Morning. Our dealers keep losing jobs at tile and paving-slab plants because we have nothing between the small arms and the heavy palletizers. I want a floor-standing six-axis palletizing arm, sold complete with its gripper. It picks up stacks of slabs 180 to 190 mm wide, up to 170 mm high and 30 kg, standing on bearers with their lower edges free. Between layers it lays a separator sheet, about 600 x 250 mm and under 1 kg. It can't stop for someone to swap grippers. Some customers stand slabs on edge, hence the six axes.

Rated payload is 50 kg at the flange, gripper included. I need 2 m of reach from the waist axis to the wrist centre, 150 degrees of waist each way, and a quarter turn in 1.5 s at full load and full reach. It should repeat within 0.5 mm. It works two shifts in dust and splashes, so drives and sockets need IP54. Keep arm and gripper under 650 kg, and let a crane lift it. The dealers' plinth is 700 x 600 mm with four M20 anchors on 490 x 356; the base and its sockets, without the cable plugs, must stay inside that. Tool flange to ISO 9409-1-100-6-M8. The site gives 400 V three-phase and air at 6 bar on a 6 mm hose. The control cabinet is a separate job.

We'll build 300 a year, and parts and labour must stay under 22,000 euros without the cabinet. We have welding, lathes, middling mills, a long gantry router that takes light cuts in metal, press brake, laser, gear hobbing, grinding, printing and a paint booth. Outside we use iron and aluminium foundries, a forge, plastic and rubber moulders, heat treaters, platers, a gear finisher and the usual drive and pneumatics dealers.

The designer's answer:

**What hangs on the shoulder**

The worst static case is the arm stretched level with 50 kg on the flange. I set the shoulder 230 mm out from the waist axis, the lower arm at 870 and the wrist centre 1,160 along and 170 above the elbow. Stretched, that gives 230 + 870 + √(1,160² + 170²) = 2,272 mm of reach. The flange is 175 further out, so the payload alone asks 50 × 9.81 × 2.2 = 1,080 N m of the shoulder. With the links I estimate 2,800 N m.

A balancer could carry part of that. A bought 171:1 cycloidal reducer is rated at 3,136 N m, and a 4 kW, 25.5 N m motor gives 25.5 × 171 × 0.8 = 3,490. On these estimates they hold the arm alone, so the price aim rules the balancer out. The reducer's own bearings carry the arm, so the turret needs only one cheek, with the motor on one side and the arm on the other.

At the elbow the payload asks 660 N m, and about 1,100 with the links, against 1,540 from a 129:1 reducer and a 2.3 kW motor.

At the waist, a motor on the axis would be simplest, but the harness has to come up there. So the 3 kW motor stands beside a hollow reducer and drives it through a 106-tooth gear, 168:1 in all. The harness rises through a sleeve of 60 bore. At full reach I estimate 750 kg m², rotor included. The 5,000 N m peak then gives 6.7 rad/s², and at 104 deg/s a quarter turn takes 90/104 + 1.82/6.7 = 1.1 s.

**Iron near the floor, aluminium further out**

At 300 a year, sand castings pay: pattern costs are modest and hollow shapes come from cores. Base, turret and lower arm are ductile iron. An aluminium lower arm would save weight close to the shoulder, where it matters least, and would be less than half as stiff in the same space. The iron one is a closed box 84 mm thick with 10 mm walls, about 186 wide at its waist. Even if the shoulder's whole 7,840 N m peak reached that section, its modulus of about 230,000 mm³ keeps the stress near 35 MPa. Stiffness decides here, not strength. The arm is too long for our mills, so it goes on the gantry router in light cuts, with both joints' seats made in one clamping.

Elbow housing, forearm tube and wrist housing are A356, treated to T6 before machining; the small tilting body in front of them is iron again. Castings get draft and about 3 mm of stock on most machined faces. The tube is 92 outside and 70 inside at its rear. At the elbow's peak I estimate 2,700 N m there, which gives 2,700,000 / 50,800 = 53 MPa. The alloy yields near 165, but fatigue at the flange's fillet has still to be worked out. The roll reducer sees the same moment, so I buy one with crossed rollers, rated at 2,400 N m and 4,800 momentarily.

**Three wrist axes through a slim forearm**

The bend and flange motors could sit at the wrist. That would add 2 × 3.5 kg × 9.81 × 1.23 m = 85 N m at elbow and shoulder, at least a quarter of the shoulder's margin, and their power leads would have to follow the ±360 degree roll. I put all three 1 kW motors behind the elbow. Spur pairs drive the roll reducer, a 35 mm tube shaft and a 15 mm shaft inside it. In the wrist, mitre gears and toothed belts carry the drive to two 41:1 reducers of one size. Play in belts and bevels is divided by 41 before it reaches the tool.

The inner shaft spans about 850 mm and would whirl near 2,550 rpm. At full flange speed it turns at 2,280, and roll motion adds to that, so a rubber-mounted bush steadies it halfway. The spur gears run at up to 15 m/s. They are case-hardened 16MnCr5 and go out to be honed to grade 6.

Three equal motors, two reducers of one size and four equal bevel cartridges all serve the price.

**Slabs and sheets on one flange**

A tool changer would cost mass and money. I put both tools on one milled block instead: a clamp below, a suction frame above. Half a turn of the flange swaps them.

The pads stand 206 mm apart and close by 30, so a 180 mm stack uses 26 of the stroke. A 50 mm cylinder at 6 bar pulls with 1,050 N. At a friction of 0.4 two pads hold 840 N, against 590 N for 30 kg lifted at 1 g. Friction clamps are usually sized for twice such a load, so this needs a 63 mm cylinder: 1,680 N with a 20 mm rod, which holds 1,340. That cylinder is up to 80 mm square instead of 64, so the rails must move apart for the carriages to pass it. Jaws and carriages must be checked for its pull. Check valves keep the pressure if the air fails. Under each jaw a stainless toe reaches 6 mm beyond the pad, under the lowest slab, and both pads end 1 mm above the toes. With one toe, and pads that end 30 mm above it, a thinner bottom slab would be held at one side only: it could fall, or slide out endways in a waist turn. Eight 20 mm cups at half vacuum pull 8 × 314 × 0.05 = 126 N, plenty for a 1 kg sheet.

With a full stack, the bend axis carries about 165 N m in its worst pose, against 200. The flange axis carries about 100 N m with the clamp on its side, against 130.

**Crashes, cables and dirt**

The main axes need hard stops that spare the castings. The waist has a steel pin that bends and is changed from outside. Shoulder and elbow run onto soft aluminium plugs that are crushed and replaced.

The harness is one loom of torsion cable from the base's sockets to the motor plugs, with 1.1 m free for the waist and 1.3 m for the shoulder. Air and gripper signals run outside the forearm in a coiled line, which takes up a full turn of roll and flange. O-rings, lip seals and liquid gasket close the grease rooms, and EPDM gaskets close the connector box. Behind a bare lid and open hose bores, the gripper's valves would stand in dust and splashes. So a full EPDM sheet lies under their lid and seals its screws too, split rubber inserts close the bores round hoses and leads, and liquid gasket closes both faces of the adapter. The exhaust leaves through a hose and a silencer. A small battery board in the connector box keeps the encoder counts.

**Putting it together**

The turret, with its waist reducer, goes onto the base and is screwed from below. Shoulder reducer, lower arm and elbow follow. The wrist is built on a bench with its shafts and forearm tube, and slides onto the hub as one unit; then the last two rear gears and the wrist motors go in. Each wrist motor comes out with its pinion, through its own 70 mm bore. Belts are reached under two side covers. Gauge holes set each axis to zero.

**Against the brief**

- Payload 50 kg: not shown yet. The shoulder carries 2,800 of 3,136 N m with the load at the flange. With the jaws pointing outward its centre lies 0.2 m further out, which makes about 2,900: a thin margin, under a tenth, on estimated links. Their masses and centres must be taken from the model; if they are heavier, the shoulder needs a larger reducer. Another tool must keep a 50 kg centre within 0.26 m of the flange axis (130 / 490) and, allowing about 15 N m for the tilting body and flange, within 0.37 m of the bend axis (185 / 490).
- Stacks: met for width and height, with 194 mm of room upward, or 194 − 16 = 178 under the larger cylinder, and for thin slabs, since toes and pads reach the lowest one from both sides. The toes leave 206 − 2 × 6 = 194 mm, so a 190 mm stack enters with 4 mm to spare. That is tight and needs careful teaching. The grip is missed: 840 / 590 = 1.4 times the load, where 2 is usual. Rails, slide, jaws and hoses have still to be worked out round the 63 mm cylinder. Grip on dusty slabs, and on a bottom one narrower than the rest, is to be tested, and so is setting down on a flat layer, where both toes have to be drawn out from under the stack. It then drops by their 4 mm, or by nearly 7 where their screws' heads stand on the layer too; if slabs or sheet can't take that, the toes must be made to retract.
- Slabs on edge: missed so far. The flange can turn the clamp on its side, at 100 of 130 N m, but the toes then carry nothing and friction holds all. This too needs the larger cylinder. The suction bars then hang 285 mm below the flange axis, lower than a stack under 570 mm long that is held in its middle, so their ends must be made to fold.
- Sheets: met by calculation where the cups seal; porous sheets are to be tested. No gripper swap: met.
- Reach 2 m: met, 2.27 m. Waist 150 degrees: met, 170 each way.
- Quarter turn in 1.5 s: 1.1 s calculated, to be tested.
- Repeatability 0.5 mm, and two-shift life: to be tested. The reducers' life has first to be calculated from the working cycle.
- IP54 on drives and sockets, and on the gripper's valve block: to be tested.
- Mass under 650 kg: met on an estimate of 564 kg. Lifting by crane: missed. Four M16 threads in the foot take eye bolts for the slings. They lie below the arm's centre of mass, so it could tip in the slings: the eyes must move above it. The turret has a cheek on one side only, so they go on a lifting frame screwed to it, at a height still to be worked out.
- Plinth: met, 600 x 470 mm with the sockets, on the given anchors.
- Flange and supplies: met, with six M8 on 100 mm, a 63 mm pilot and an 8 mm dowel; 400 V motors; and a 6 mm air union.
- Cost: not costed. Parts and labour must be priced against the 22,000 euros before release. The missing balancer, the sand castings and the repeated wrist parts serve it.

I accept two more burdens. The controller must correct bend and flange whenever the roll turns, and the flange whenever the bend moves. Stop pins and plugs are spent by one full-speed crash. One fault stays open: a few screw seats run out on raw cast skin and have to be fettled by hand, until their faces are milled wider.

The model that follows has neither the larger cylinder nor the lifting frame yet. Its release waits for both, for the folding bars and for the open sums above.

design.py (build123d, millimetres) builds the pieces and their assembly, and ends with product, the parts list, where each made piece names the folder of its shop programs. Its other words: bodies: what moves as one, the first standing still; joins: how the copies of a body hold; joints: a tree, each at 0 in the pose drawn; stops: copies that meet at the end of a range; couples: gears, screws, belts and cables; cables: drawn only; order: each copy with the way it comes from, and how far; show: about six seconds of the product at work; stands: false if it is held, hung or bolted down; mounted: what a wall, door or bench holds; yearly: how many are made in a year; spec: the ratings, loads, sizes and flows of such a product; drives: what moves each axis; tools: tool points with their payload. Part 1 of 5:

FILE: design.py
"""Six-axis 50 kg handling arm with a clamp and a suction frame on one tool block."""

import math
from functools import cache, partial
from typing import NamedTuple

from build123d import *


# ---------------------------------------------------------------- Axes and pose
SHOULDER_OUT, SHOULDER_HEIGHT = 230, 570  # J1 to J2
ARM_LENGTH = 870  # J2 to J3
ELBOW_OFFSET = 170  # J3 to J4
FOREARM_LENGTH = 1160  # J3 to the wrist centre
WRIST_LENGTH = 175  # wrist centre to the tool face
LEAN, DIP = 17, 4

FLOOR = Location()
SHOULDER = Pos(-SHOULDER_OUT, 0, SHOULDER_HEIGHT)
ARM = SHOULDER * Rot(0, LEAN, 0)
FOREARM = ARM * Pos(0, 0, ARM_LENGTH) * Rot(0, -LEAN - DIP, 0) * Pos(0, 0, ELBOW_OFFSET)
WRIST = FOREARM * Pos(-FOREARM_LENGTH, 0, 0)
TILT = WRIST * Rot(0, DIP, 0)
TOOL = TILT * Pos(-WRIST_LENGTH, 0, 0)

# ---------------------------------------------------------------- Shop sizes
STOCK, DRAFT = 3, 1.5  # on castings
LEAD, SEAL_LEAD = 0.5, 15  # a lead-in chamfer, and the angle of one that a seal's lip passes over
FIT, MILLED_FIT = 0.04, 0.1  # come off a spigot: in a bored seat, and where spigot or seat is milled
PRESS, LIGHT_PRESS = 0.03, 0.015  # interference of a stub, a plug or a bearing ring that no clamp holds, and of such a ring up to 32 across
PIN_PRESS = 0.02  # interference of a diamond pin's shank, ground to p6, in its H7 hole
SLIDING = 0.02  # comes off the seat of a bearing's inner ring where the outer ring is pressed
BACKLASH, GEAR_GRADE = 0.1, 6  # ISO 1328: the motors' spur gears run at up to 15 m/s, so their flanks are honed after hardening
DRILL_POINT, TWIST_POINT = 140, 118  # on the machines, and in a jig
PITCH = {3: 0.5, 4: 0.7, 5: 0.8, 6: 1, 8: 1.25, 10: 1.5, 12: 1.75, 16: 2, 20: 1.5}  # M20 is a cable gland's
TAP_DRILL = {3: 2.5, 4: 3.3, 5: 4.2, 6: 5, 8: 6.8, 10: 8.5, 12: 10.2, 16: 14, 20: 18.5}
CLEARANCE = {3: 3.4, 4: 4.5, 5: 5.5, 6: 6.6, 8: 9, 10: 11, 12: 13.5, 16: 17.5}
COUNTERBORE = {4: 8, 5: 10, 6: 11, 8: 14, 10: 18, 12: 19}
CAP_HEAD = {3: 5.5, 4: 7, 5: 8.5, 6: 10, 8: 13, 10: 16, 12: 18, 16: 24}
BUTTON_HEAD = {3: (5.7, 1.65), 4: (7.6, 2.2), 5: (9.5, 2.75), 6: (10.5, 3.3)}
KEYS = {5: (5, 3, 2.3), 6: (6, 3.5, 2.8), 8: (7, 4, 3.3), 10: (8, 5, 3.3)}  # DIN 6885: height, depth in shaft, in hub
WAYS = {"+X": (1, 0, 0), "-X": (-1, 0, 0), "+Y": (0, 1, 0), "-Y": (0, -1, 0), "+Z": (0, 0, 1), "-Z": (0, 0, -1)}
CENTRE = (0, 0)


# ---------------------------------------------------------------- Sketches and features
def pick(items, chosen, wanted=True):
    return [item for k, item in enumerate(items) if (k in chosen) == wanted]


def point(side, level, spot=CENTRE):
    """A point from its level along an axis and its two other coordinates, in x, y, z order."""
    xyz = list(spot)
    xyz.insert("XYZ".index(side[-1]), level)
    return xyz


def on(side, level, spot=CENTRE, turn=0):
    """The place at that point whose z looks along side."""
    across = WAYS["+Y" if side[1] == "X" else "+X"]
    return Plane(point(side, level, spot), x_dir=across, z_dir=WAYS[side]).location * Rot(0, 0, turn)


def polar(r, angle, about=CENTRE):
    return about[0] + r * math.cos(math.radians(angle)), about[1] + r * math.sin(math.radians(angle))


def bolt_circle(d, count, first=0, about=CENTRE):
    return [polar(d / 2, first + 360 * k / count, about) for k in range(count)]


def grid(us, vs):
    return [(u, v) for u in us for v in vs]


def both(v, about=0):
    return about - v, about + v


def rectangle(us, vs, r=0):
    return [(us[0], vs[0], r), (us[1], vs[0], r), (us[1], vs[1], r), (us[0], vs[1], r)]


def swung(corners, angle, about=CENTRE):
    """Corners turned by an angle, about a spot that was their origin."""
    return [(*polar(math.hypot(u, v), angle + math.degrees(math.atan2(v, u)), about), *r) for u, v, *r in corners]


def sector(radii, middle, half, about=CENTRE):
    """Corners of a piece of a ring, half degrees to each side of the middle."""
    (inner, outer), (first, last) = radii, both(half, middle)
    arc = lambda r, start, end: [polar(r, start, about), (*polar(r / math.cos(math.radians(half)), middle, about), r), polar(r, end, about)]
    return arc(outer, first, last) + arc(inner, last, first)


def outline(corners, axis="Z", level=0):
    """A sketch across the axis through corners (u, v) or (u, v, radius)."""
    spots = [Vector(*point(axis, level, c[:2])) for c in corners]
    ends, edges = [], []
    for k, (corner, here) in enumerate(zip(corners, spots)):
        radius = corner[2] if len(corner) > 2 else 0
        back, ahead = ((spots[(k + n) % len(spots)] - here).normalized() for n in (-1, 1))
        half = math.radians(back.get_angle(ahead)) / 2
        run = radius / math.tan(half) if radius else 0
        ends.append((here + back * run, here + ahead * run))
        if radius:
            crown = here + (back + ahead).normalized() * (radius / math.sin(half) - radius)
            edges.append(Edge.make_three_point_arc(ends[-1][0], crown, ends[-1][1]))
    edges += [Edge.make_line(a[1], b[0]) for a, b in zip(ends, ends[1:] + ends[:1]) if (a[1] - b[0]).length > 1e-6]
    return Face(Wire.combine(edges)[0])


def prism(sketch, axis, start, end, draft=0, mode=Mode.ADD):
    """Extrudes corners, or a sketch that lies at start, to end; it narrows by the draft."""
    face = outline(sketch, axis, start) if isinstance(sketch, list) else sketch.faces()[0]
    way = Vector(WAYS[("+" if end > start else "-") + axis])
    extrude(face if face.normal_at().dot(way) > 0 else -face, abs(end - start), taper=draft, mode=mode)


def revolved(corners, axis="Z", spot=CENTRE, mode=Mode.ADD):
    """Revolves corners (r, level) about the axis through spot."""
    place = on("+" + axis, 0, spot)
    revolve(outline(corners, "Y").moved(place), Axis(place.position, WAYS["+" + axis]), mode=mode)


def disc(d, axis, start, end, spot=CENTRE, bore=0, mode=Mode.ADD):
    revolved(rectangle((bore / 2, d / 2), (start, end)), axis, spot, mode)


def edges_at(part, axis, level):
    """The edges that lie flat at that level."""
    k = "XYZ".index(axis)
    return [e for e in part.edges() if all(abs(tuple(e @ t)[k] - level) < 1e-3 for t in (0, 0.4, 1))]


class Cut(NamedTuple):
    """A machined feature, made from the side that it is open to."""

    kind: str
    side: str
    level: float  # the mouth of a hole, or the floor of a face
    spots: list
    d: float
    depth: float  # below a hole's mouth, or of the metal over a face
    inner: float = 0  # the cored hole in a bore or face
    spigot: float = 0  # the diameter that a face leaves standing
    sunk: float = 0  # depth of a counterbore
    lead: float = 0  # chamfer at a bore's mouth
    through: bool = False
    rim: list = None

    def below(self, depth):
        return self.level - depth * sum(WAYS[self.side])


def faced(side, level, d, spots=(CENTRE,), inner=0, spigot=0, over=2 * STOCK):
    return Cut("face", side, level, spots, d, over, inner, spigot)


def milled(side, level, rim, over=2 * STOCK):
    return Cut("flat", side, level, [CENTRE], 0, over, rim=rim)


def keyseat(side, r, width, span):
    """A DIN 6885 seat in a shaft along z."""
    floor = r - KEYS[width][1]
    return Cut("keyseat", side, floor, [CENTRE], width, KEYS[width][1], rim=rectangle(both(width / 2), span, width / 2))


def bored(side, level, d, depth, spots=(CENTRE,), inner=0, lead=LEAD):
    return Cut("bore", side, level, spots, d, depth, inner, lead=lead)


def opened(side, level, d, depth, spots=(CENTRE,), inner=0, through=False):
    """A milled round hole or recess that nothing fits closely."""
    return Cut("open", side, level, spots, d, depth, inner, through=through)


def drilled(side, level, d, depth, spots):
    return Cut("drill", side, level, spots, d, depth, through=True)


def cleared(side, level, m, depth, spots, sunk=0):
    """Clearance holes for screws."""
    return Cut("clear", side, level, spots, m, depth, sunk=sunk, through=True)


def tapped(side, level, m, depth, spots, through=False):
    return Cut("tap", side, level, spots, m, depth, through=through)


def reamed(side, level, d, depth, spots, through=False):
    return Cut("ream", side, level, spots, d, depth, through=through)


def grooved(side, level, d, width, bore):
    """A circlip's groove in a bore."""
    return Cut("groove", side, level, [CENTRE], d, width, bore)


def zero_hole(side, level, spot):
    """Each axis has one on both its links. A gauge enters the pair at zero, and the encoder's index then gives the exact count"""
    return bored(side, level, 6, 9.5, [spot], lead=0)


PORT_THREAD, PORT_PITCH, PORT_DEPTH = 10, {10: 1, 14: 1.5}, 12  # grease ports


def port(side, level, wall, spots, m=PORT_THREAD, through=True):
    return Cut("port", side, level, spots, m, wall, through=through)


def pilot_hole(cut):
    """Diameter and full depth of the drill that goes before a tap or reamer."""
    if cut.kind == "port":
        return cut.d - PORT_PITCH[cut.d], cut.depth
    if cut.kind == "tap":
        return TAP_DRILL[cut.d], cut.depth + (0 if cut.through else 3 * PITCH[cut.d])
    return cut.d - 0.2, cut.depth + (0 if cut.through else 1.5)


def cavity(cut):
    """The section (r, z) of what a round feature takes away; z = 0 is its level."""
    r, depth = cut.d / 2, cut.depth
    if cut.kind == "face":
        return rectangle((cut.spigot / 2, r), (0, depth))
    if cut.kind == "bore" and cut.lead:
        return [(0, 0), (r + cut.lead, 0), (r, -cut.lead), (r, -depth), (0, -depth)]
    if cut.kind == "clear":
        r = CLEARANCE[cut.d] / 2
        head = [(COUNTERBORE[cut.d] / 2, 0), (COUNTERBORE[cut.d] / 2, -cut.sunk)] if cut.sunk else []
        return [(0, 0), *head, (r, -cut.sunk), (r, -depth), (0, -depth)]
    if cut.kind == "port" or cut.kind in ("tap", "ream") and not cut.through:
        d, end = pilot_hole(cut)
        depth = PORT_DEPTH if cut.kind == "port" else depth
        tip = 0 if cut.through else d / 2 / math.tan(math.radians((TWIST_POINT if cut.kind == "port" else DRILL_POINT) / 2))
        return [(0, 0), (r, 0), (r, -depth), (d / 2, -depth), (d / 2, -end), (0, -end - tip)]
    return rectangle((0, r), (-depth, 0))


def machine(cuts, frame=FLOOR):
    """Takes the features out of the part, one after the other; holes may lie in a frame of their own."""
    for cut in cuts:
        if cut.rim:
            prism(cut.rim, cut.side[1], cut.level, cut.below(-cut.depth), mode=Mode.SUBTRACT)
        else:
            tool = Solid.revolve(outline(cavity(cut), "Y"), 360, Axis.Z)
            with Locations(*[frame * on(cut.side, cut.level, spot) for spot in cut.spots]):
                add(tool, mode=Mode.SUBTRACT)


class Turned(NamedTuple):
    """A piece turned about z: rows of (diameter, where it ends), outside and inside, and grooves (diameter, from, to).
    ramp: a row whose end runs down to a diameter at a seal's lead-in angle."""

    start: float
    outside: list
    inside: list = ()
    grooves: list = ()
    ramp: tuple = (None, 0)

    @property
    def end(self):
        return self.outside[-1][1]

    def contour(self, inside=False):
        """Corners (r, z) along the outside or the bore, with a lead-in on every edge."""
        rows, out = (self.inside, -1) if inside else (self.outside, 1)
        if not rows:
            return [(0, self.start), (0, self.end)]
        corners = []
        for k, (d, end) in enumerate(rows):
            start = rows[k - 1][1] if k else self.start
            drops = [out * (d - rows[n][0]) / 2 if 0 <= n < len(rows) else 2 * LEAD for n in (k - 1, k + 1)]
            a, b = (min(LEAD, (end - start) / 3) if drop > 1.5 * LEAD else 0 for drop in drops)
            r, run = d / 2, b
            if k == self.ramp[0] and not inside:
                b = r - self.ramp[1] / 2
                run = b / math.tan(math.radians(SEAL_LEAD))
            corners += [(r - out * a, start)] + [(r, start + a)] * bool(a) + [(r, end - run)] * bool(b) + [(r - out * b, end)]
        return corners


def turn(piece):
    revolved(piece.contour() + piece.contour(inside=True)[::-1])
    for d, start, end in piece.grooves:
        disc(d + 10, "Z", start, end, bore=d, mode=Mode.SUBTRACT)


def keyway(bore, width, start, end):
    prism(rectangle((0, bore / 2 + KEYS[width][2]), both(width / 2)), "Z", start, end, mode=Mode.SUBTRACT)


def flank(module, teeth, tip=1):
    """Root, middle and tip of a 20 degree involute flank, as (radius, half the tooth's angle)."""
    r = module * teeth / 2
    base = r * math.cos(math.radians(20))
    involute = lambda radius: math.tan(math.acos(base / radius)) - math.acos(base / radius)
    low, high = max(base, r - 1.25 * module), r + tip * module
    half = (math.pi * module / 2 - BACKLASH) / 2 / r + involute(r)
    return [(radius, math.degrees(half - involute(radius))) for radius in (low, (low + high) / 2, high)]


def toothed(side, teeth, level, root=None):
    """The sketch of a wheel from one flank; a tooth stands on +x."""
    at = lambda r, angle: (*polar(r, angle), level)
    (low, wide), (high, narrow), edges = side[0], side[-1], []
    for k in range(teeth):
        a, b = 360 * k / teeth, 360 * (k + 1) / teeth
        gap = [at(low, a + wide), at(low, b - wide)]
        if root and root < low - 0.01:
            gap[1:1] = [at(root, a + wide), at(root, b - wide)]
        edges += [
            Edge.make_three_point_arc(*[at(r, a - half) for r, half in side]),
            Edge.make_line(at(high, a - narrow), at(high, a + narrow)),
            Edge.make_three_point_arc(*[at(r, a + half) for r, half in side[::-1]]),
            *[Edge.make_line(p, q) for p, q in zip(gap, gap[1:])],
        ]
    return Face(Wire(edges))


class Gear(NamedTuple):
    module: float
    teeth: int
    span: tuple  # of the teeth along z
    blank: Turned
    key: int = 0
    cuts: list = ()
    blind: tuple = ()  # a blind bore's diameter, its floor and where its keyway ends

    @property
    def bore(self):
        return self.blind or (self.blank.inside[0][0], self.blank.start, self.blank.start)


def tip_d(module, teeth):
    return module * (teeth + 2)


def spur_gear(gear):
    with BuildPart() as part:
        turn(gear.blank)
        teeth = toothed(flank(gear.module, gear.teeth, 1.1), gear.teeth, gear.blank.start, gear.module * (gear.teeth / 2 - 1.25))
        prism(teeth, "Z", gear.blank.start, gear.blank.end, mode=Mode.INTERSECT)
        if gear.key:
            keyway(gear.bore[0], gear.key, gear.bore[2], gear.blank.end)
        machine(gear.cuts)
    return part.part


def meshing(wheel, pinion, angle):
    """How far a pinion is turned to mesh with an unturned wheel, when it stands at that angle from the wheel's axis."""
    return angle + 180 + (180 + angle * wheel.teeth) / pinion.teeth


def turned_piece(piece, cuts=()):
    with BuildPart() as part:
        turn(piece)
        machine(cuts)
    return part.part


class Plate(NamedTuple):
    """A flat piece: its outline (corners, or a diameter) across an axis, the levels of its faces, cut holes and later features."""

    rim: object
    axis: str
    span: tuple
    holes: list = ()
    cuts: list = ()


def flat_piece(plate, machined=True):
    with BuildPart() as part:
        if isinstance(plate.rim, list):
            prism(plate.rim, plate.axis, *plate.span)
        else:
            disc(plate.rim, plate.axis, *plate.span)
        machine([*plate.holes, *(plate.cuts if machined else ())])
    return part.part


# J2 and J3 end on plugs of soft aluminium (125 MPa), whose rubber pads take a slow overrun. At full speed a plug takes the energy of links,
# load and rotor and the work of their weight: it is crushed, which limits the force, and is then replaced
CRUSH_PAD, CRUSH_SEAT = 3, bored("+Z", 0, 8, 10.5, lead=0)
OVERRUN = 2  # degrees from the end of a range to its stop


class Plug(NamedTuple):
    d: float
    length: float
    r: float  # from the joint's axis
    y: float

    @property
    def reach(self):
        return self.length + CRUSH_PAD

    @property
    def turned(self):
        return Turned(2.5 - CRUSH_SEAT.depth, [(CRUSH_SEAT.d + PRESS, 0), (self.d, self.length)])

    def seat(self, axis, angle, hand, parting, back=0):
        """Its place on a face that is drafted from y = parting, back from the radius at that angle; it looks anticlockwise (1) or clockwise (-1)."""
        slope = math.tan(math.radians(DRAFT))
        (x, z), (u, v) = swung([(self.r, -hand * (back + slope * (self.y - parting)))], angle, axis)[0], polar(hand, angle + 90)
        return Plane((x, self.y, z), z_dir=(u, slope, v)).location


def casting(skin, rooms, cuts):
    """A casting is its skin less its cored rooms, machined."""
    with BuildPart() as part:
        add(skin)
        for room in rooms:
            add(room, mode=Mode.SUBTRACT)
        machine(cuts)
    return part.part


# ---------------------------------------------------------------- Standard parts
@cache
def screw(standard, d, length):
    if standard == "ISO2338":
        return turned_piece(Turned(0, [(d, length)]))
    tip = min(0.6, 0.12 * d)
    with BuildPart() as part:
        if standard == "ISO4762":
            r, high = CAP_HEAD[d] / 2, d
            head = [(r, 0), (r, 0.9 * d), (0.88 * r, d)]
        elif standard == "ISO7380":
            r, high = BUTTON_HEAD[d][0] / 2, BUTTON_HEAD[d][1]
            head = [(r, 0), (r, 0.15 * high), (0.9 * r, 0.4 * high), (0.42 * r, high)]
        else:
            head, high = [], 0
        revolved([(0, -length), (d / 2 - tip, -length), (d / 2, tip - length), (d / 2, 0), *head, (0, high)])
        across = {"ISO4762": 0.8, "ISO7380": 0.6}.get(standard, 0.5) * d
        prism(bolt_circle(across / math.cos(math.pi / 6), 6), "Z", high, high - 0.5 * (high or d), mode=Mode.SUBTRACT)
    return part.part


@cache
def diamond_pin(d, length, seated):
    """Round where it is pressed in. Its head is relieved to two lands, so that it bears along y and gives way along x"""
    r, land = (d - SLIDING) / 2, d / 10
    relief = [(land, d), (land, 0.98 * r), (0.7 * r, 0), (land, -0.98 * r), (land, -d), (d, -d), (d, d)]
    with BuildPart() as part:
        turn(Turned(0, [(d + PIN_PRESS, seated), (2 * r, length)]))
        for hand in both(1):
            prism([(hand * x, y) for x, y in relief], "Z", seated, length, mode=Mode.SUBTRACT)
    return part.part


@cache
def nut(d, across, high):
    with BuildPart() as part:
        prism(bolt_circle(across / math.cos(math.pi / 6), 6), "Z", 0, high)
        Hole(d / 2)
    return part.part


@cache
def ring(bore, d, width):
    with BuildPart() as part:
        disc(d, "Z", 0, width, bore=bore)
    return part.part


def race(seat, track, width):
    """A bearing's ring, with its edges broken on the side that is seated."""
    r, edge = seat / 2, math.copysign(0.3, track - seat)
    with BuildPart() as part:
        revolved([(r + edge, 0), (r, 0.3), (r, width - 0.3), (r + edge, width), (track / 2, width), (track / 2, 0)])
    return part.part


def inner_ring(bore, d, width):
    return race(bore, bore + 0.32 * (d - bore), width)


def outer_ring(bore, d, width):
    return race(d, bore + 0.32 * (d - bore) + 0.4, width)


@cache
def o_ring(bore, cord):
    with BuildPart() as part:
        Torus((bore + cord) / 2, cord / 2)
    return part.part


def face_groove(bore, cord):
    """An O-ring's groove in the face at z = 0; the ring is squeezed by a fifth."""
    disc(bore + 2.5 * cord, "Z", 0, 0.8 * cord, bore=bore - 0.3 * cord, mode=Mode.SUBTRACT)


def in_face_groove(cord):
    return Pos(0, 0, 0.3 * cord)


@cache
def key(width, length):
    with BuildPart() as part:
        prism(rectangle(both(width / 2 - 0.01), both(length / 2 - 0.01), width / 2 - 0.01), "X", 0, KEYS[width][0])
    return part.part


def in_keyseat(seat):
    return Pos(seat.level, 0, (seat.rim[0][1] + seat.rim[2][1]) / 2)


@cache
def circlip(groove, d, thick):
    with BuildPart() as part:
        disc(d, "Z", 0, thick, bore=groove)
        prism(rectangle((-d, 0), both(2)), "Z", 0, thick, mode=Mode.SUBTRACT)
    return part.part


CLINCH_HOLE = 5.4  # for a self-clinching nut M4


@cache
def make_clinch_nut():
    with BuildPart() as part:
        disc(7.9, "Z", 0, 2, bore=4)
        disc(CLINCH_HOLE, "Z", -0.9, 0, bore=4)
    return part.part


PLUG_THREAD = 8


@cache
def make_grease_plug():
    with BuildPart() as part:
        turn(Turned(-PLUG_THREAD, [(PORT_THREAD, 0), (14, 3)]))
        prism(bolt_circle(5.8, 6), "Z", 3, -2, mode=Mode.SUBTRACT)
    return part.part


class Gland(NamedTuple):
    thread: float
    bore: float
    across: float
    high: float
    shank: float = 12
    pitch: float = 1.5


@cache
def gland(size):
    with BuildPart() as part:
        disc(size.thread, "Z", -size.shank, 0)
        prism(bolt_circle(size.across / math.cos(math.pi / 6), 6), "Z", 0, 7)
        revolved([(0, 7), (size.across / 2 - 1, 7), (size.across / 2 - 1, size.high, 4), (0, size.high)])
        disc(size.bore, "Z", -size.shank, size.high, mode=Mode.SUBTRACT)
    return part.part


# ---------------------------------------------------------------- Servo motors: z = 0 is the flange's face, the shaft points to -z
class Servo(NamedTuple):
    flange: float
    thick: float
    pilot: float
    circle: float
    bolt: int
    shaft: float
    reach: float
    key: int
    body: float  # to the end of the brake
    length: float
    cap: float  # a round encoder cap, or 0 where it has the body's section
    plugs: tuple  # levels of the power and brake plug and of the encoder plug, on +y
    plug_d: float
    seal: tuple
    outlet: int = 1  # the way along x that the plugs are turned

    def bolts(self, about=CENTRE):
        return bolt_circle(self.circle, 4, 45, about)

    @property
    def seat(self):
        return keyseat("+X", self.shaft / 2, self.key, (3 - self.reach, -10))

    @property
    def tap(self):
        """The DIN 332 centre hole in the shaft's end."""
        return tapped("-Z", -self.reach, *{35: (12, 28), 22: (8, 19), 19: (6, 16)}[self.shaft], [CENTRE])

    def plug(self, k):
        """Where the lead leaves a plug."""
        return Vector(0.75 * self.plug_d * self.outlet, (self.cap if k and self.cap else self.flange) / 2 + 0.6 * self.plug_d, self.plugs[k])


J1_SERVO = Servo(176, 18, 114.3, 200, 12, 35, 65, 10, 172, 235, 124, (140, 205), 28, (120, 3))
J2_SERVO = Servo(176, 18, 114.3, 200, 12, 35, 65, 10, 192, 255, 124, (160, 225), 28, (120, 3), -1)
J3_SERVO = Servo(130, 12, 110, 145, 8, 22, 55, 6, 150, 180, 0, (136, 166), 24, (116, 3))
WRIST_SERVO = Servo(80, 8, 70, 90, 5, 19, 35, 6, 118, 150, 0, (65, 134), 16, (72, 2))
SERVO_PILOT = 4


@cache
def servo_case(motor):
    half = motor.flange / 2
    flat = (motor.circle / 2 - 1.1 * motor.bolt) * math.sqrt(2) - half
    octagon = lambda less: [
        (u * (1 - less), v * (1 - less), 0.03 * motor.flange)
        for u, v in [(half, flat), (flat, half), (-flat, half), (-half, flat), (-half, -flat), (-flat, -half), (flat, -half), (half, -flat)]
    ]
    with BuildPart() as part:
        prism(rectangle(both(half), both(half), 0.09 * motor.flange), "Z", 0, motor.thick)
        disc(motor.pilot - (MILLED_FIT if motor.pilot > 100 else FIT), "Z", -SERVO_PILOT, 0)
        prism(octagon(0.03), "Z", motor.thick, motor.body + 2)
        brake = 0.68 * motor.body
        for start, end in ((motor.thick, 2 * motor.thick), (2 * motor.thick + 1.5, brake), (brake + 1.5, motor.body)):
            prism(octagon(0.005), "Z", start, end)
        if motor.cap:
            disc(motor.cap, "Z", motor.body + 2, motor.length)
        else:
            prism(octagon(0.005), "Z", motor.body + 2, motor.length)
        chamfer(edges_at(part, "Z", motor.length), 0.02 * motor.flange)
        for k, level in enumerate(motor.plugs):
            head, r = motor.plug(k).Y, motor.plug_d / 2
            disc(0.8 * motor.plug_d, "Y", head - 1.6 * r, head, (0, level))
            u = r * motor.outlet
            revolved([(0, -u), (0.8 * r, -u, 0.3 * r), (0.8 * r, 0.4 * u), (r, 0.4 * u), (r, 1.5 * u), (0, 1.5 * u)], "X", (head, level))
        face_groove(*motor.seal)
        machine([cleared("+Z", motor.thick, motor.bolt, motor.thick, motor.bolts())])
        disc(motor.shaft + 8.4, "Z", -SERVO_PILOT, motor.thick, mode=Mode.SUBTRACT)
        disc(half + 1, "Z", motor.thick, brake, mode=Mode.SUBTRACT)
    return part.part


@cache
def servo_rotor(motor):
    rows = [(motor.shaft - 0.02, -SERVO_PILOT - 2), (motor.shaft + 8, motor.thick + 0.2), (motor.flange / 2, 0.68 * motor.body - 0.2)]
    return turned_piece(Turned(-motor.reach, rows), [motor.seat, motor.tap])


# ---------------------------------------------------------------- Two-disc cycloidal reducers: z = 0 is the output face
class Reducer(NamedTuple):
    ratio: float
    case: Turned
    output: Turned
    case_cuts: list
    output_cuts: list
    face_seal: tuple = None


def pilot_groove(d, level, cord=3):
    """For an O-ring on a pilot."""
    return [(d - 5 * cord / 3, level - 0.7 * cord, level + 0.7 * cord)]


@cache
def reducer_output(name):
    unit = REDUCERS[name]
    with BuildPart() as part:
        turn(unit.output)
        if unit.face_seal:
            face_groove(*unit.face_seal)
        machine(unit.output_cuts)
    return part.part


@cache
def reducer_case(name):
    return turned_piece(REDUCERS[name].case, REDUCERS[name].case_cuts)


def keyed_input(piece, row, width, cuts=()):
    """A reducer's input gear, with a keyway along one row of its bore."""
    bore, end = piece.inside[row]
    with BuildPart() as part:
        turn(piece)
        keyway(bore, width, piece.inside[row - 1][1] if row else piece.start, end)
        machine(cuts)
    return part.part


SPIGOT = 5  # how far a reducer's output spigot stands out
J1_CASE_SPOTS = bolt_circle(324, 16)
J1_OUTPUT_SPOTS, J1_DOWEL = bolt_circle(200, 12, 15), [(100, 0)]
J2_CASE_SPOTS = bolt_circle(304, 16, 11.25)
J2_OUTPUT_SPOTS, J2_DOWEL = bolt_circle(190, 12, 15), [(95, 0)]
J3_CASE_D, J3_PILOT, J3_CASE_CIRCLE, J3_OUTPUT_CIRCLE = 238, 202, 220, 130
J3_CASE_RING, J3_STOP_SCREWS = bolt_circle(J3_CASE_CIRCLE, 16, 11.25), (3, 4)  # these two pass on into J3's stop
J3_CASE_TAPS = tapped("+Z", 22, 10, 19, pick(J3_CASE_RING, J3_STOP_SCREWS, False), True)
J3_STOP_HOLES = cleared("+Z", 22, 10, 19, pick(J3_CASE_RING, J3_STOP_SCREWS))
J3_STOP_DOWEL = reamed("-Z", 3, 12, 15, [(0, 105)])
J3_CASE_DOWEL = reamed("+Z", 22, 10, 13, [(J3_CASE_CIRCLE / 2, 0)])
J4_CASE_SPOTS = bolt_circle(184, 12, 15)
J4_OUTPUT_SPOTS, J4_DOWEL = bolt_circle(104, 8, 22.5), [(52, 0)]
WRIST_CASE_SPOTS = bolt_circle(123, 12, 15)
WRIST_OUTPUT_SPOTS, WRIST_DOWEL = bolt_circle(46, 6, 30), [(36, 0)]
CENTRE_GEAR_SPOTS = bolt_circle(108, 6)

REDUCERS = {
    "J1": Reducer(
        34.86,
        Turned(4, [(296, 22), (347, 52), (300 - MILLED_FIT, 92)], [(260.4, 92)], pilot_groove(300, 60)),
        Turned(-SPIGOT, [(110 - MILLED_FIT, 0), (260, 96)], [(76, 60), (130.4, 96)]),
        [cleared("-Z", 22, 12, 30, J1_CASE_SPOTS)],
        [tapped("-Z", 0, 16, 28, J1_OUTPUT_SPOTS), reamed("-Z", 0, 10, 13, J1_DOWEL)],
        (130, 3),  # inside the bolt circle, so that no hole passes it by
    ),
    "J2": Reducer(
        171,
        Turned(3, [(280, 32), (325, 60), (284 - MILLED_FIT, 112)], [(240.4, 112)], pilot_groove(284, 68)),
        Turned(-SPIGOT, [(120 - MILLED_FIT, 0), (240, 116)], [(0, 60), (54.4, 116)]),
        [cleared("-Z", 32, 12, 28, J2_CASE_SPOTS)],
        [tapped("-Z", 0, 16, 28, J2_OUTPUT_SPOTS), reamed("-Z", 0, 10, 13, J2_DOWEL)],
        (218, 3),
    ),
    "J3": Reducer(
        129,
        Turned(3, [(J3_CASE_D, 22), (J3_PILOT - MILLED_FIT, 68)], [(160.4, 68)], pilot_groove(J3_PILOT, 30)),
        Turned(-SPIGOT, [(80 - FIT, 0), (160, 72)], [(38.4, 60), (0, 72)]),
        [J3_CASE_TAPS, J3_STOP_HOLES, J3_STOP_DOWEL, J3_CASE_DOWEL],
        [cleared("+Z", 72, 10, 72, bolt_circle(J3_OUTPUT_CIRCLE, 12, 15)), reamed("-Z", 0, 8, 11, [(J3_OUTPUT_CIRCLE / 2, 0)])],
        (96, 3),
    ),
    "J4": Reducer(  # forearm, wrist and 50 kg tilt it by 920 N m at rest and 2,700 at J3's peak, so it is of the type that runs on crossed rollers
        37,
        Turned(2, [(162, 10), (200, 34), (166 - MILLED_FIT, 78)], [(148.4, 78)], pilot_groove(166, 42)),
        Turned(-SPIGOT, [(70 - FIT, 0), (148, 80)], [(45, 54), (76.4, 80)]),
        [cleared("-Z", 10, 8, 24, J4_CASE_SPOTS)],
        [tapped("-Z", 0, 10, 22, J4_OUTPUT_SPOTS), reamed("-Z", 0, 8, 11, J4_DOWEL)],
    ),
    "wrist": Reducer(
        41,
        Turned(2, [(113 - MILLED_FIT, 33), (133, 45), (113 - MILLED_FIT, 49)], [(90.4, 44), (100, 49)], pilot_groove(113, 47.2, 1.5)),
        Turned(-3, [(24 - FIT, 0), (90, 44)], [(0, 22), (36.4, 38), (30.4, 44)]),
        [cleared("+Z", 45, 5, 12, WRIST_CASE_SPOTS)],
        [tapped("-Z", 0, 8, 19, WRIST_OUTPUT_SPOTS), reamed("-Z", 0, 6, 9, WRIST_DOWEL)],
    ),
}
J1_INPUT = Turned(60.2, [(130, 104)], [(76, 99), (86, 104)])
J1_INPUT_TAPS = tapped("+Z", 104, 8, 18, CENTRE_GEAR_SPOTS)
J2_INPUT = Turned(60.2, [(54, 175)], [(0, 116), (35, 175)])
J2_INPUT_TAP = tapped("-X", -27, 6, 10.5, [(0, 160)], True)
J3_INPUT = Turned(-126, [(38, 59.8)], [(22, -77), (0, 59.8)])
J3_INPUT_TAP = tapped("-X", -19, 6, 9, [(0, -112)], True)
J4_INPUT = Turned(54.2, [(76, 84)], [(44, 58), (55, 84)])
J5_BEARING, J5_BEARING_LEVEL, J5_SEAL = (15, 32, 9), 55, (19.6, 32, 5)  # bearing 6002
J5_INPUT = Turned(22.2, [(36, 37.8), (30, 44), (20, J5_BEARING_LEVEL), (15, 77)])
J5_INPUT_CUTS = [keyseat("+X", 7.5, 5, (64.5, 76.5)), tapped("+Z", J5_INPUT.end, 6, 13, [CENTRE])]
J6_INPUT = Turned(22.2, [(36, 37.8), (30, 58)], [(0, 35), (15, 58)])


# ---------------------------------------------------------------- Base: a ribbed foot, an eight-sided body and a round neck
FOOT_SIZE, FOOT_HIGH = (550, 470), 30
BODY_HALF, BODY_CORNER, BODY_HIGH, BASE_WALL = 203, 70, 180, 18
NECK_R, NECK_HIGH = 196, 266
DECK_UNDER, DECK_TOP, J1_FACE = 186, 212, 218
RIB_OFFSET, RIB_THICK, RIB_HIGH = 112, 20, 165
BOX_FACE, BOX_LEVEL = 205, 106  # where the connector box sits
ANCHOR_SPOTS = grid(both(245), both(178))  # four M20 anchors
DRAINS = drilled("+Z", DECK_TOP, 9, DECK_TOP - DECK_UNDER, bolt_circle(308, 8, 22.5))  # empty the trough round J1
BOX_SPOTS = grid(both(111), both(40, BOX_LEVEL))
SLEEVE_SPOTS = bolt_circle(86, 4, 45)
STOP_RIB_R, STOP_RIB_HALF, STOP_RIB_TOP = 250, 12, 225  # the turret's stop pin meets this rib just past 171 degrees
STOP_RIB_FOOT, STOP_RIB_ROOT = (22, 178), 10  # its half width and height under the pin's track, and its blend into the neck
EYE_SPOTS = grid(both(195), both(190))  # for four DIN 580 M16 eyes, 63 across, that turn clear of body, ribs and anchors; they lie below the arm's centre of mass, so it isn't hoisted by them alone
J1_SUMP, J1_DRAIN_LEVEL, J1_DRAIN_R = J1_FACE - SPIGOT - 3, 200, 46  # the lowest place of J1's grease room
J1_DRAIN = port("+Y", NECK_R, 110, [(0, J1_DRAIN_LEVEL)], 14, False)
J1_DRAIN_WAY = drilled("+Y", J1_DRAIN.below(J1_DRAIN.depth), 9, J1_DRAIN.below(J1_DRAIN.depth) - J1_DRAIN_R - 3, J1_DRAIN.spots)
BASE_JIG = [J1_DRAIN, J1_DRAIN_WAY, zero_hole("+Y", NECK_R - 1, (0, 245))]
BASE_EARTH = tapped("+X", BOX_FACE, 5, 10.5, grid([81], both(28, BOX_LEVEL)))
HAND_HALF, HAND_R = (66, 44), 15  # behind the box: the harness enters here
HAND_HOLE = rectangle(both(HAND_HALF[0]), both(HAND_HALF[1], BOX_LEVEL), HAND_R)
J1_OUTPUT_HOLES = cleared("-Z", DECK_UNDER, 16, J1_FACE - DECK_UNDER, J1_OUTPUT_SPOTS)
BASE_DOWEL = reamed("+Z", J1_FACE, 10, 12, J1_DOWEL)
BASE_CUTS = [
    milled("-Z", 0, rectangle(both(FOOT_SIZE[0] / 2 + 12), both(FOOT_SIZE[1] / 2 + 4), 40)),
    faced("-Z", DECK_UNDER, 250, inner=64),
    milled("-Z", 5, rectangle((-290, -165), both(12), 10), over=9),  # lets water out of the foot
    bored("-Z", DECK_UNDER, 70, J1_FACE - DECK_UNDER, inner=64),
    J1_OUTPUT_HOLES,
    tapped("-Z", DECK_UNDER, 6, 14, SLEEVE_SPOTS),
    drilled("-Z", 0, 22, FOOT_HIGH, ANCHOR_SPOTS),
    reamed("-Z", 0, 12, FOOT_HIGH, grid([-245], both(60)), True),
    tapped("-Z", 0, 16, FOOT_HIGH, EYE_SPOTS, True),
    faced("+Z", J1_FACE, 276, inner=64, over=4),
    bored("+Z", J1_FACE, 110, J1_FACE - J1_SUMP, inner=70),
    opened("+Z", J1_SUMP, 12, J1_SUMP - J1_DRAIN_LEVEL + 6, [(0, J1_DRAIN_R)]),
    BASE_DOWEL,
    faced("+Z", FOOT_HIGH - 2, 44, ANCHOR_SPOTS, inner=22, over=3),
    faced("+Z", FOOT_HIGH - 2, 36, EYE_SPOTS, inner=16, over=3),
    milled("+X", BOX_FACE, rectangle(both(140), (40, 186), 10), over=7),
    milled("+X", BOX_FACE - 26, HAND_HOLE, over=26),
    tapped("+X", BOX_FACE, 5, 14, BOX_SPOTS),
    BASE_EARTH,
]


def octagon(half, corner, r):
    flat = half - corner
    return [(u, v, r) for u, v in [(half, flat), (flat, half), (-flat, half), (-half, flat), (-half, -flat), (-flat, -half), (flat, -half), (half, -flat)]]


def stop_rib(r, half):
    root, flare = 4 - NECK_R, half + STOP_RIB_ROOT + 2
    side = [(-r, half, 4), (root, half, STOP_RIB_ROOT), (root, flare), (root + 6, flare)]
    return side + [(x, -y, *r) for x, y, *r in side[::-1]]


@cache
def base_skin():
    half_x, half_y = FOOT_SIZE[0] / 2, FOOT_SIZE[1] / 2
    with BuildPart() as part:
        prism(octagon(BODY_HALF, BODY_CORNER, 25), "Z", 0, BODY_HIGH, DRAFT)
        prism(rectangle(both(half_x), both(half_y), 40), "Z", -STOCK, FOOT_HIGH, DRAFT)
        fillet(edges_at(part, "Z", FOOT_HIGH), 5)
        pad_top = J1_FACE + STOCK
        revolved([(0, BODY_HIGH - 5), (NECK_R, BODY_HIGH - 5), (NECK_R - 2.5, NECK_HIGH, 4), (NECK_R - 14, NECK_HIGH, 4),
                  (NECK_R - 16, DECK_TOP, 4), (132, DECK_TOP, 4), (130, pad_top), (0, pad_top)])
        half, high = STOP_RIB_FOOT
        rows = [(half_x - 9, half + 4, FOOT_HIGH - 5), (STOP_RIB_R + 3, half, high), (STOP_RIB_R + 1, STOP_RIB_HALF + 0.7, high + 16), (STOP_RIB_R, STOP_RIB_HALF, STOP_RIB_TOP)]
        loft([outline(stop_rib(*row[:2]), "Z", row[2]) for row in rows], ruled=True)
        prism(rectangle((BODY_HALF - 15, BOX_FACE + 6.5), both(128), 8), "Z", FOOT_HIGH - 5, BODY_HIGH - 6, 1.2)
        for heading, edge in ((180, half_x), (90, half_y), (270, half_y)):
            for offset in both(RIB_OFFSET):
                foot = outline(rectangle((BODY_HALF - 16, edge - 7), both(RIB_THICK / 2, offset), 4), "Z", FOOT_HIGH - 5)
                head = outline(rectangle((BODY_HALF - 16, BODY_HALF - 3), both(RIB_THICK / 2 - 4, offset), 4), "Z", RIB_HIGH)
                loft([f.rotate(Axis.Z, heading) for f in (foot, head)], ruled=True)
    return part.part


@cache
def base_rooms():
    with BuildPart() as room:
        prism(octagon(BODY_HALF - BASE_WALL, BODY_CORNER - 8, 25), "Z", -STOCK, BODY_HIGH - 16, DRAFT)
        fillet(edges_at(room, "Z", BODY_HIGH - 16), 8)
        under = DECK_UNDER - STOCK
        revolved([(0, 150), (171, 150), (170, DECK_UNDER + 4, 10), (126, DECK_UNDER + 4, 4), (120, under), (32, under), (32, J1_FACE + STOCK),
                  (30, J1_FACE + 30), (0, J1_FACE + 30)])
        prism(octagon(BODY_HALF - BASE_WALL, BODY_CORNER - 8, 25), "Z", -STOCK, -50, 3)
    return [room.part]


def make_base():
    return casting(base_skin(), base_rooms(), [DRAINS, *BASE_CUTS, *BASE_JIG])


J1 = on("+Z", J1_FACE)
CABLE_SLEEVE = Turned(  # its ramp, to DIN 3760, opens the lip of J1's seal
    DECK_UNDER - 10, [(100, DECK_UNDER), (70 - FIT, 388)], [(60, 388)], pilot_groove(70, 200), ramp=(1, 66),
)
SLEEVE_HOLES = cleared("-Z", CABLE_SLEEVE.start, 6, 10, SLEEVE_SPOTS)
# The harness is one loom from the base's sockets to the motors' plugs. Diameter and place in its section of each line: those for the
# elbow lie in a round bundle, those for J1 and J2 beside it
BUNDLE_D, BUNDLE_R = 30, 10.3
LINES = {
    "J1 power": (10, 21, 0), "J1 encoder": (6, 17, 12), "J2 power": (10, -21, 0), "J2 encoder": (6, -17, 12), "tool": (10, 0, 0),
    **{
        name: (d, *polar(BUNDLE_R, angle)) for name, d, angle in (
            ("J3 power", 9, 90), ("J4 power", 7, 140), ("J4 encoder", 6, 180), ("J3 encoder", 6, 217), ("earth", 4, 249),
            ("J5 encoder", 6, 281), ("J6 encoder", 6, 318), ("J5 power", 7, 358), ("J6 power", 7, 41),
        )
    },
}
LOOM_HOLES = [(BUNDLE_D, 0, 0), *list(LINES.values())[:4]]
ENTRY = on("+X", BOX_FACE, (0, BOX_LEVEL))
ENTRY_DEPTH, ENTRY_LIP = 20, 3
SLEEVE_BUSHES = [on("-Z", CABLE_SLEEVE.start), on("+Z", CABLE_SLEEVE.end)]


def make_cable_sleeve():
    return turned_piece(CABLE_SLEEVE, [SLEEVE_HOLES])


def make_cable_clamp():
    """It grips the harness in the base's wall, and closes the connector box toward the base."""
    with BuildPart() as part:
        for grow, start, end in ((0.2, -ENTRY_DEPTH, 0), (4, 0, ENTRY_LIP)):
            prism(rectangle(both(HAND_HALF[0] + grow), both(HAND_HALF[1] + grow), HAND_R + grow), "Z", start, end)
        for d, u, v in LOOM_HOLES:
            disc(d, "Z", -ENTRY_DEPTH, ENTRY_LIP, (u, v), mode=Mode.SUBTRACT)
    return part.part


@cache
def make_sleeve_bush():
    r = CABLE_SLEEVE.inside[0][0] / 2
    with BuildPart() as part:
        revolved([(r - 2, -10, 1), (r + 0.2, -10), (r + 0.2, 0), (r + 5, 0), (r + 5, 4, 1), (r - 2, 4, 4)])
    return part.part


# ---------------------------------------------------------------- Connector box: z = 0 is the panel's outside, its top is -y
SHEET, BEND_R = 2, 2
BOX_HALF, BOX_DEPTH, BOX_FLANGE, BOX_GAP = (100, 60), 90, 21, 0.5
GASKET, SQUEEZED = 2, 1.6
BOX = on("-X", BOX_FACE + SQUEEZED + BOX_DEPTH, (0, BOX_LEVEL))
SOCKET_X, SOCKET_WINDOW, SOCKET_PITCH = both(66), (35, 65), (32, 83)  # size 10B bulkhead housings for signals and power; their levers swing outward
SOCKET_SPOTS = [spot for x in SOCKET_X for spot in grid(both(SOCKET_PITCH[0] / 2, x), both(SOCKET_PITCH[1] / 2))]
USER_SOCKET, AIR_INLET, EARTH_STUD = (0, -22), (-18, 26), (18, 26)
USER_THREAD, USER_SHANK, AIR_THREAD, AIR_HOSE = 25, 10, 14, 6
BATTERY_Z, BATTERY_WINDOW = 47, (92, 54)
BATTERY_SPOTS = grid(both(53), both(28))
BOX_PANEL_HOLES = [
    *[milled("-Z", SHEET, rectangle(both(SOCKET_WINDOW[0] / 2, x), both(SOCKET_WINDOW[1] / 2), 2), SHEET) for x in SOCKET_X],
    drilled("-Z", 0, USER_THREAD + 0.5, SHEET, [USER_SOCKET]),
    drilled("-Z", 0, AIR_THREAD + 0.5, SHEET, [AIR_INLET]),
    cleared("-Z", 0, 6, SHEET, [EARTH_STUD]),
]
BOX_FLANGE_HOLES = cleared("-Z", BOX_DEPTH - SHEET, 5, SHEET, [(y, BOX_LEVEL - z) for y, z in BOX_SPOTS])
BOX_WINDOW = milled("-Y", SHEET - BOX_HALF[1], rectangle(both(BATTERY_WINDOW[0] / 2), both(BATTERY_WINDOW[1] / 2, BATTERY_Z), 3), SHEET)
BOX_NUT_HOLES = [
    drilled("-Z", 0, CLINCH_HOLE, SHEET, SOCKET_SPOTS),
    drilled("-Y", -BOX_HALF[1], CLINCH_HOLE, SHEET, [(x, BATTERY_Z + z) for x, z in BATTERY_SPOTS]),
]


BOX_GASKET = Plate(
    rectangle(both(BOX_HALF[0] + BOX_FLANGE), both(BOX_HALF[1] + 3), 3), "Z", (0, GASKET),
    [milled("+Z", 0, rectangle(both(BOX_HALF[0] - 8), both(BOX_HALF[1] - 6), 4), GASKET), cleared("+Z", GASKET, 5, GASKET, BOX_FLANGE_HOLES.spots)],
)


def make_box_gasket():
    return flat_piece(BOX_GASKET)


def make_connector_box():
    """It is left bare round the earth stud, and its four corner seams are filled with polyurethane sealer after coating"""
    (x, y), t, outer = BOX_HALF, SHEET, BEND_R + SHEET
    right = [(x, 0, outer), (x, BOX_DEPTH - t, BEND_R), (x + BOX_FLANGE, BOX_DEPTH - t), (x + BOX_FLANGE, BOX_DEPTH),
             (x - t, BOX_DEPTH, outer), (x - t, t, BEND_R)]
    wall = [(y, 0, outer), (y, BOX_DEPTH), (y - t, BOX_DEPTH), (y - t, t, BEND_R)]
    mirrored = lambda half: half + [(-c[0], *c[1:]) for c in half[::-1]]
    with BuildPart() as part:
        prism(mirrored(right), "Y", *both(y - outer))
        prism(mirrored(wall), "X", *both(x - outer))
        for sign in (-1, 1):  # the walls reach on past their bends and close the corners
            prism(rectangle((sign * (x - t), sign * x), both(y)), "Z", outer + t, BOX_DEPTH - outer - t)
            prism(rectangle(both(x - t - BOX_GAP), (sign * (y - t), sign * y)), "Z", outer + t, BOX_DEPTH)
        machine([*BOX_PANEL_HOLES, BOX_FLANGE_HOLES, BOX_WINDOW, *BOX_NUT_HOLES])
    return part.part


BATTERY = BOX * on("+Y", -BOX_HALF[1] - SQUEEZED - SHEET, (0, BATTERY_Z))  # z looks from the cover's outside into the box
BOARD_SIZE, BOARD_CORNER, BOARD_THICK, STANDOFF = (88, 50), 2, 1.6, 8
BOARD_SPOTS = grid(both(40), both(21))
BATTERY_HOLES = cleared("-Z", 0, 4, SHEET, BATTERY_SPOTS)
BATTERY_COVER = Plate(rectangle(both(60), both(35), 5), "Z", (0, SHEET), [BATTERY_HOLES], [drilled("-Z", 0, 4.2, SHEET, BOARD_SPOTS)])
BOARD_HOLES = drilled("+Z", BOARD_THICK, 3.2, BOARD_THICK, BOARD_SPOTS)
CELL_SPOTS = grid([-19], both(9.5))  # the plus ends of two AA holders
HOLDER_PEGS = drilled("+Z", BOARD_THICK, 2.6, BOARD_THICK, [(x + u, y + v) for x, y in CELL_SPOTS for u, v in ((2.75, 6), (49.25, -6))])
BOARD = Plate(rectangle(both(BOARD_SIZE[0] / 2), both(BOARD_SIZE[1] / 2), BOARD_CORNER), "Z", (0, BOARD_THICK), [BOARD_HOLES, HOLDER_PEGS])
BOARD_PLUG, PLUG_HIGH = (-36, 0), 7


BATTERY_GASKET = Plate(
    BATTERY_COVER.rim, "Z", (SHEET, SHEET + GASKET),
    [milled("+Z", SHEET, rectangle(both(BATTERY_WINDOW[0] / 2), both(BATTERY_WINDOW[1] / 2), 3), GASKET), cleared("-Z", SHEET, 4, GASKET, BATTERY_SPOTS)],
)


def make_battery_gasket():
    return flat_piece(BATTERY_GASKET)


def make_battery_cover():
    return flat_piece(BATTERY_COVER)


def make_battery_board():
    return flat_piece(BOARD)


SOCKET_FLANGE, SOCKET_BACK = 4, 14


@cache
def make_socket():
    with BuildPart() as part:
        prism(rectangle(both(21.5), both(46.5), 4), "Z", 0, -SOCKET_FLANGE)
        prism(rectangle(both(20), both(36.5), 5), "Z", -SOCKET_FLANGE, -28)
        prism(rectangle(both(17), both(32), 3), "Z", -28, -14, mode=Mode.SUBTRACT)
        prism(rectangle(both(17), both(32), 3), "Z", 0, SOCKET_BACK)
        prism(rectangle((14, 18), (8, 12)), "Z", -26, -14)  # key
        lever = [(-4, 36.5), (22, 36.5), (22, -36.5), (-4, -36.5), (-4, -37.7), (25, -37.7, 2), (25, 37.7, 2), (-4, 37.7)]
        prism(lever, "Z", -12, -24)  # the one locking lever, hinged on both ends
        machine([cleared("-Z", -SOCKET_FLANGE, 4, SOCKET_FLANGE, grid(both(SOCKET_PITCH[0] / 2), both(SOCKET_PITCH[1] / 2)))])
    return part.part


def make_user_socket():
    with BuildPart() as part:
        turn(Turned(-USER_SHANK, [(USER_THREAD, 0), (32, 4), (24, 22)], [(0, 8), (19, 22)]))
        prism(rectangle((8, 10), both(1)), "Z", 8, 20)  # key
    return part.part


AIR_FITTING = Gland(AIR_THREAD, AIR_HOSE, 17, 16, pitch=1)


# ---------------------------------------------------------------- Turret: a skirt over J1, and one cheek that carries J2
SKIRT_R, SKIRT_BOTTOM, SKIRT_TOP, SKIRT_CROWN = 202, 270, 376, 386
BOSS_R, CHEEK_NEAR, CHEEK_FAR, WEB_FAR = 180, -70, 26, -40
CHEEK_TOE, CHEEK_HEEL, WEB_CORNER = (-183, 300), -48, (66, 510)
LIFTING_HOLE, CABLE_HOLE, CABLE_HOLE_R = (26, 468), (-77, 412), 18
J2_SPOT = (-SHOULDER_OUT, SHOULDER_HEIGHT)
CHEEK_POCKET = [(-310, 480), (-295, 415, 20), (-190, 330, 12), (-162, 345, 12), (-160, 388, 20), (-124, 392, 12), (-124, 520)]
POCKET_SPAN = (-48, -22)
J2_SEAT, J2_FACE, J2_MOTOR_FACE, J2_PAD = 30, 90, -92, 212

J2_LIMITS = (-160, 90)  # from upright
SHOULDER_PLUG, J2_STOP_HALF, J2_STOP_ROOT, J2_STOP_TIP = Plug(22, 45, 181, 71), 18, 24, 85
J2_STOP_ANGLES = both(J2_STOP_HALF, 270 - sum(J2_LIMITS) / 2)
J2_STOP = [
    *sector((166, 199), sum(J2_STOP_ANGLES) / 2, J2_STOP_HALF, J2_SPOT)[3:], polar(215, J2_STOP_ANGLES[0], J2_SPOT), (-104, 365), (-104, 418, 20),
    (*polar(199, J2_STOP_ANGLES[1], J2_SPOT), 3),
]
J2_PLUG_SEATS = [SHOULDER_PLUG.seat(J2_SPOT, angle, hand, J2_STOP_ROOT) for angle, hand in zip(J2_STOP_ANGLES, (-1, 1))]
J1_MODULE, J1_WHEEL_TEETH, J1_PINION_TEETH = 2.5, 106, 22
J1_MOTOR_SPOT = (J1_MODULE * (J1_WHEEL_TEETH + J1_PINION_TEETH) / 2, 0)
J1_MOTOR_FACE, J1_PAD = 420, 84
GEAR_ROOF, J1_BEARING, J1_SEAL = 356, (80, 100, 10), (69.6, 85, 8)  # bearing 6816
J1_BEARING_LEVEL = GEAR_ROOF + 1
J1_SEAL_LEVEL = J1_BEARING_LEVEL + J1_BEARING[2] + 1
TURRET_SHELF, TURRET_CLAMP_Y = 378, 59
CLAMP_SIZE, CLAMP_CENTRE, CLAMP_SPOTS = (82, 26, 62), 42, grid(both(32), [0])  # the harness clamps on turret and elbow
TURRET_EARTH = tapped("+Z", TURRET_SHELF, 5, 10.5, grid(both(30), [108]))
J1_PORTS = port("+Z", 381, 381 - GEAR_ROOF, [polar(130, angle) for angle in (55, 90, 125)])  # inlets and vent; the outlet is in the base
J2_DRAIN = port("-Y", CHEEK_NEAR, POCKET_SPAN[0] - CHEEK_NEAR + 1, [(-210, 358)])  # at the foot of the cored pocket
STOP_R, STOP_D, STOP_SOCKET, STOP_EAR = 225, 32, 45, (254, 30)
STOP_PIN = Turned(-STOP_SOCKET, [(STOP_D - MILLED_FIT, 68), (40, 74)], grooves=[(STOP_D - 2, -30, -20)])
STOP_BUFFER, STOP_BUFFER_LEVEL = (STOP_D - 0.5, 44, 30), 38
STOP = on("-Z", SKIRT_BOTTOM, (STOP_R, 0))
STOP_TAP = tapped("+X", STOP_EAR[0], 8, STOP_EAR[0] - STOP_R - STOP_D / 2 + 1, [(0, SKIRT_BOTTOM + 25)], True)
TURRET_JIG = [J2_DRAIN, STOP_TAP, zero_hole("+Y", SKIRT_R, (0, 290)), zero_hole("-X", -SHOULDER_OUT - BOSS_R, (10, SHOULDER_HEIGHT))]
J2_PORTS = port("-Y", J2_MOTOR_FACE, 46, [polar(97, angle, J2_SPOT) for angle in (90, 270)])  # filled from below until it runs out above, at 85% of its height
shifted = lambda spots, by: [(u + by[0], v + by[1]) for u, v in spots]
J2_CASE_TAPS = tapped("+Y", J2_SEAT, 12, 27, shifted(J2_CASE_SPOTS, J2_SPOT))
TURRET_CUTS = [
    faced("-Z", SKIRT_BOTTOM, 2 * SKIRT_R + 12, inner=292, over=6),
    bored("-Z", SKIRT_BOTTOM, 300, 42, inner=292, lead=1),
    bored("-Z", GEAR_ROOF, J1_BEARING[1] - PRESS, 1 + J1_BEARING[2], inner=68),
    bored("-Z", J1_SEAL_LEVEL - 1, J1_SEAL[1], 1 + J1_SEAL[2], inner=68),
    opened("-Z", J1_SEAL_LEVEL + J1_SEAL[2], 74, 11, inner=68, through=True),
    tapped("-Z", SKIRT_BOTTOM, 12, 25, J1_CASE_SPOTS),
    faced("-Z", SKIRT_BOTTOM, 96, [(STOP_R, 0)], over=6),
    bored("-Z", SKIRT_BOTTOM, STOP_D, STOP_SOCKET, [(STOP_R, 0)]),
    milled("+Z", J1_MOTOR_FACE, rectangle((70, 256), both(J1_PAD + 12), 10), over=8),
    bored("+Z", J1_MOTOR_FACE, J1_SERVO.pilot, SERVO_PILOT + 1, [J1_MOTOR_SPOT], inner=72),
    tapped("+Z", J1_MOTOR_FACE, 12, 26, J1_SERVO.bolts(J1_MOTOR_SPOT)),
    milled("+Z", TURRET_SHELF, rectangle((-48, 62), (43, 118), 10), over=7),
    TURRET_EARTH,
    tapped("+Z", TURRET_SHELF, 6, 14, shifted(CLAMP_SPOTS, (0, TURRET_CLAMP_Y))),
    faced("+Y", J2_SEAT, 330, [J2_SPOT], inner=276, over=4),
    bored("+Y", J2_SEAT, 284, 56, [J2_SPOT], inner=276, lead=1),
    J2_CASE_TAPS,
    milled("-Y", J2_MOTOR_FACE, rectangle(both(J2_PAD / 2 + 10, J2_SPOT[0]), both(J2_PAD / 2 + 10, J2_SPOT[1]), 25), over=4),
    bored("-Y", J2_MOTOR_FACE, J2_SERVO.pilot, SERVO_PILOT + 1, [J2_SPOT], inner=100),
    tapped("-Y", J2_MOTOR_FACE, 12, 26, J2_SERVO.bolts(J2_SPOT)),
    J2_PORTS,
    opened("-Y", CHEEK_NEAR, 42, WEB_FAR - CHEEK_NEAR, [LIFTING_HOLE], through=True),
]
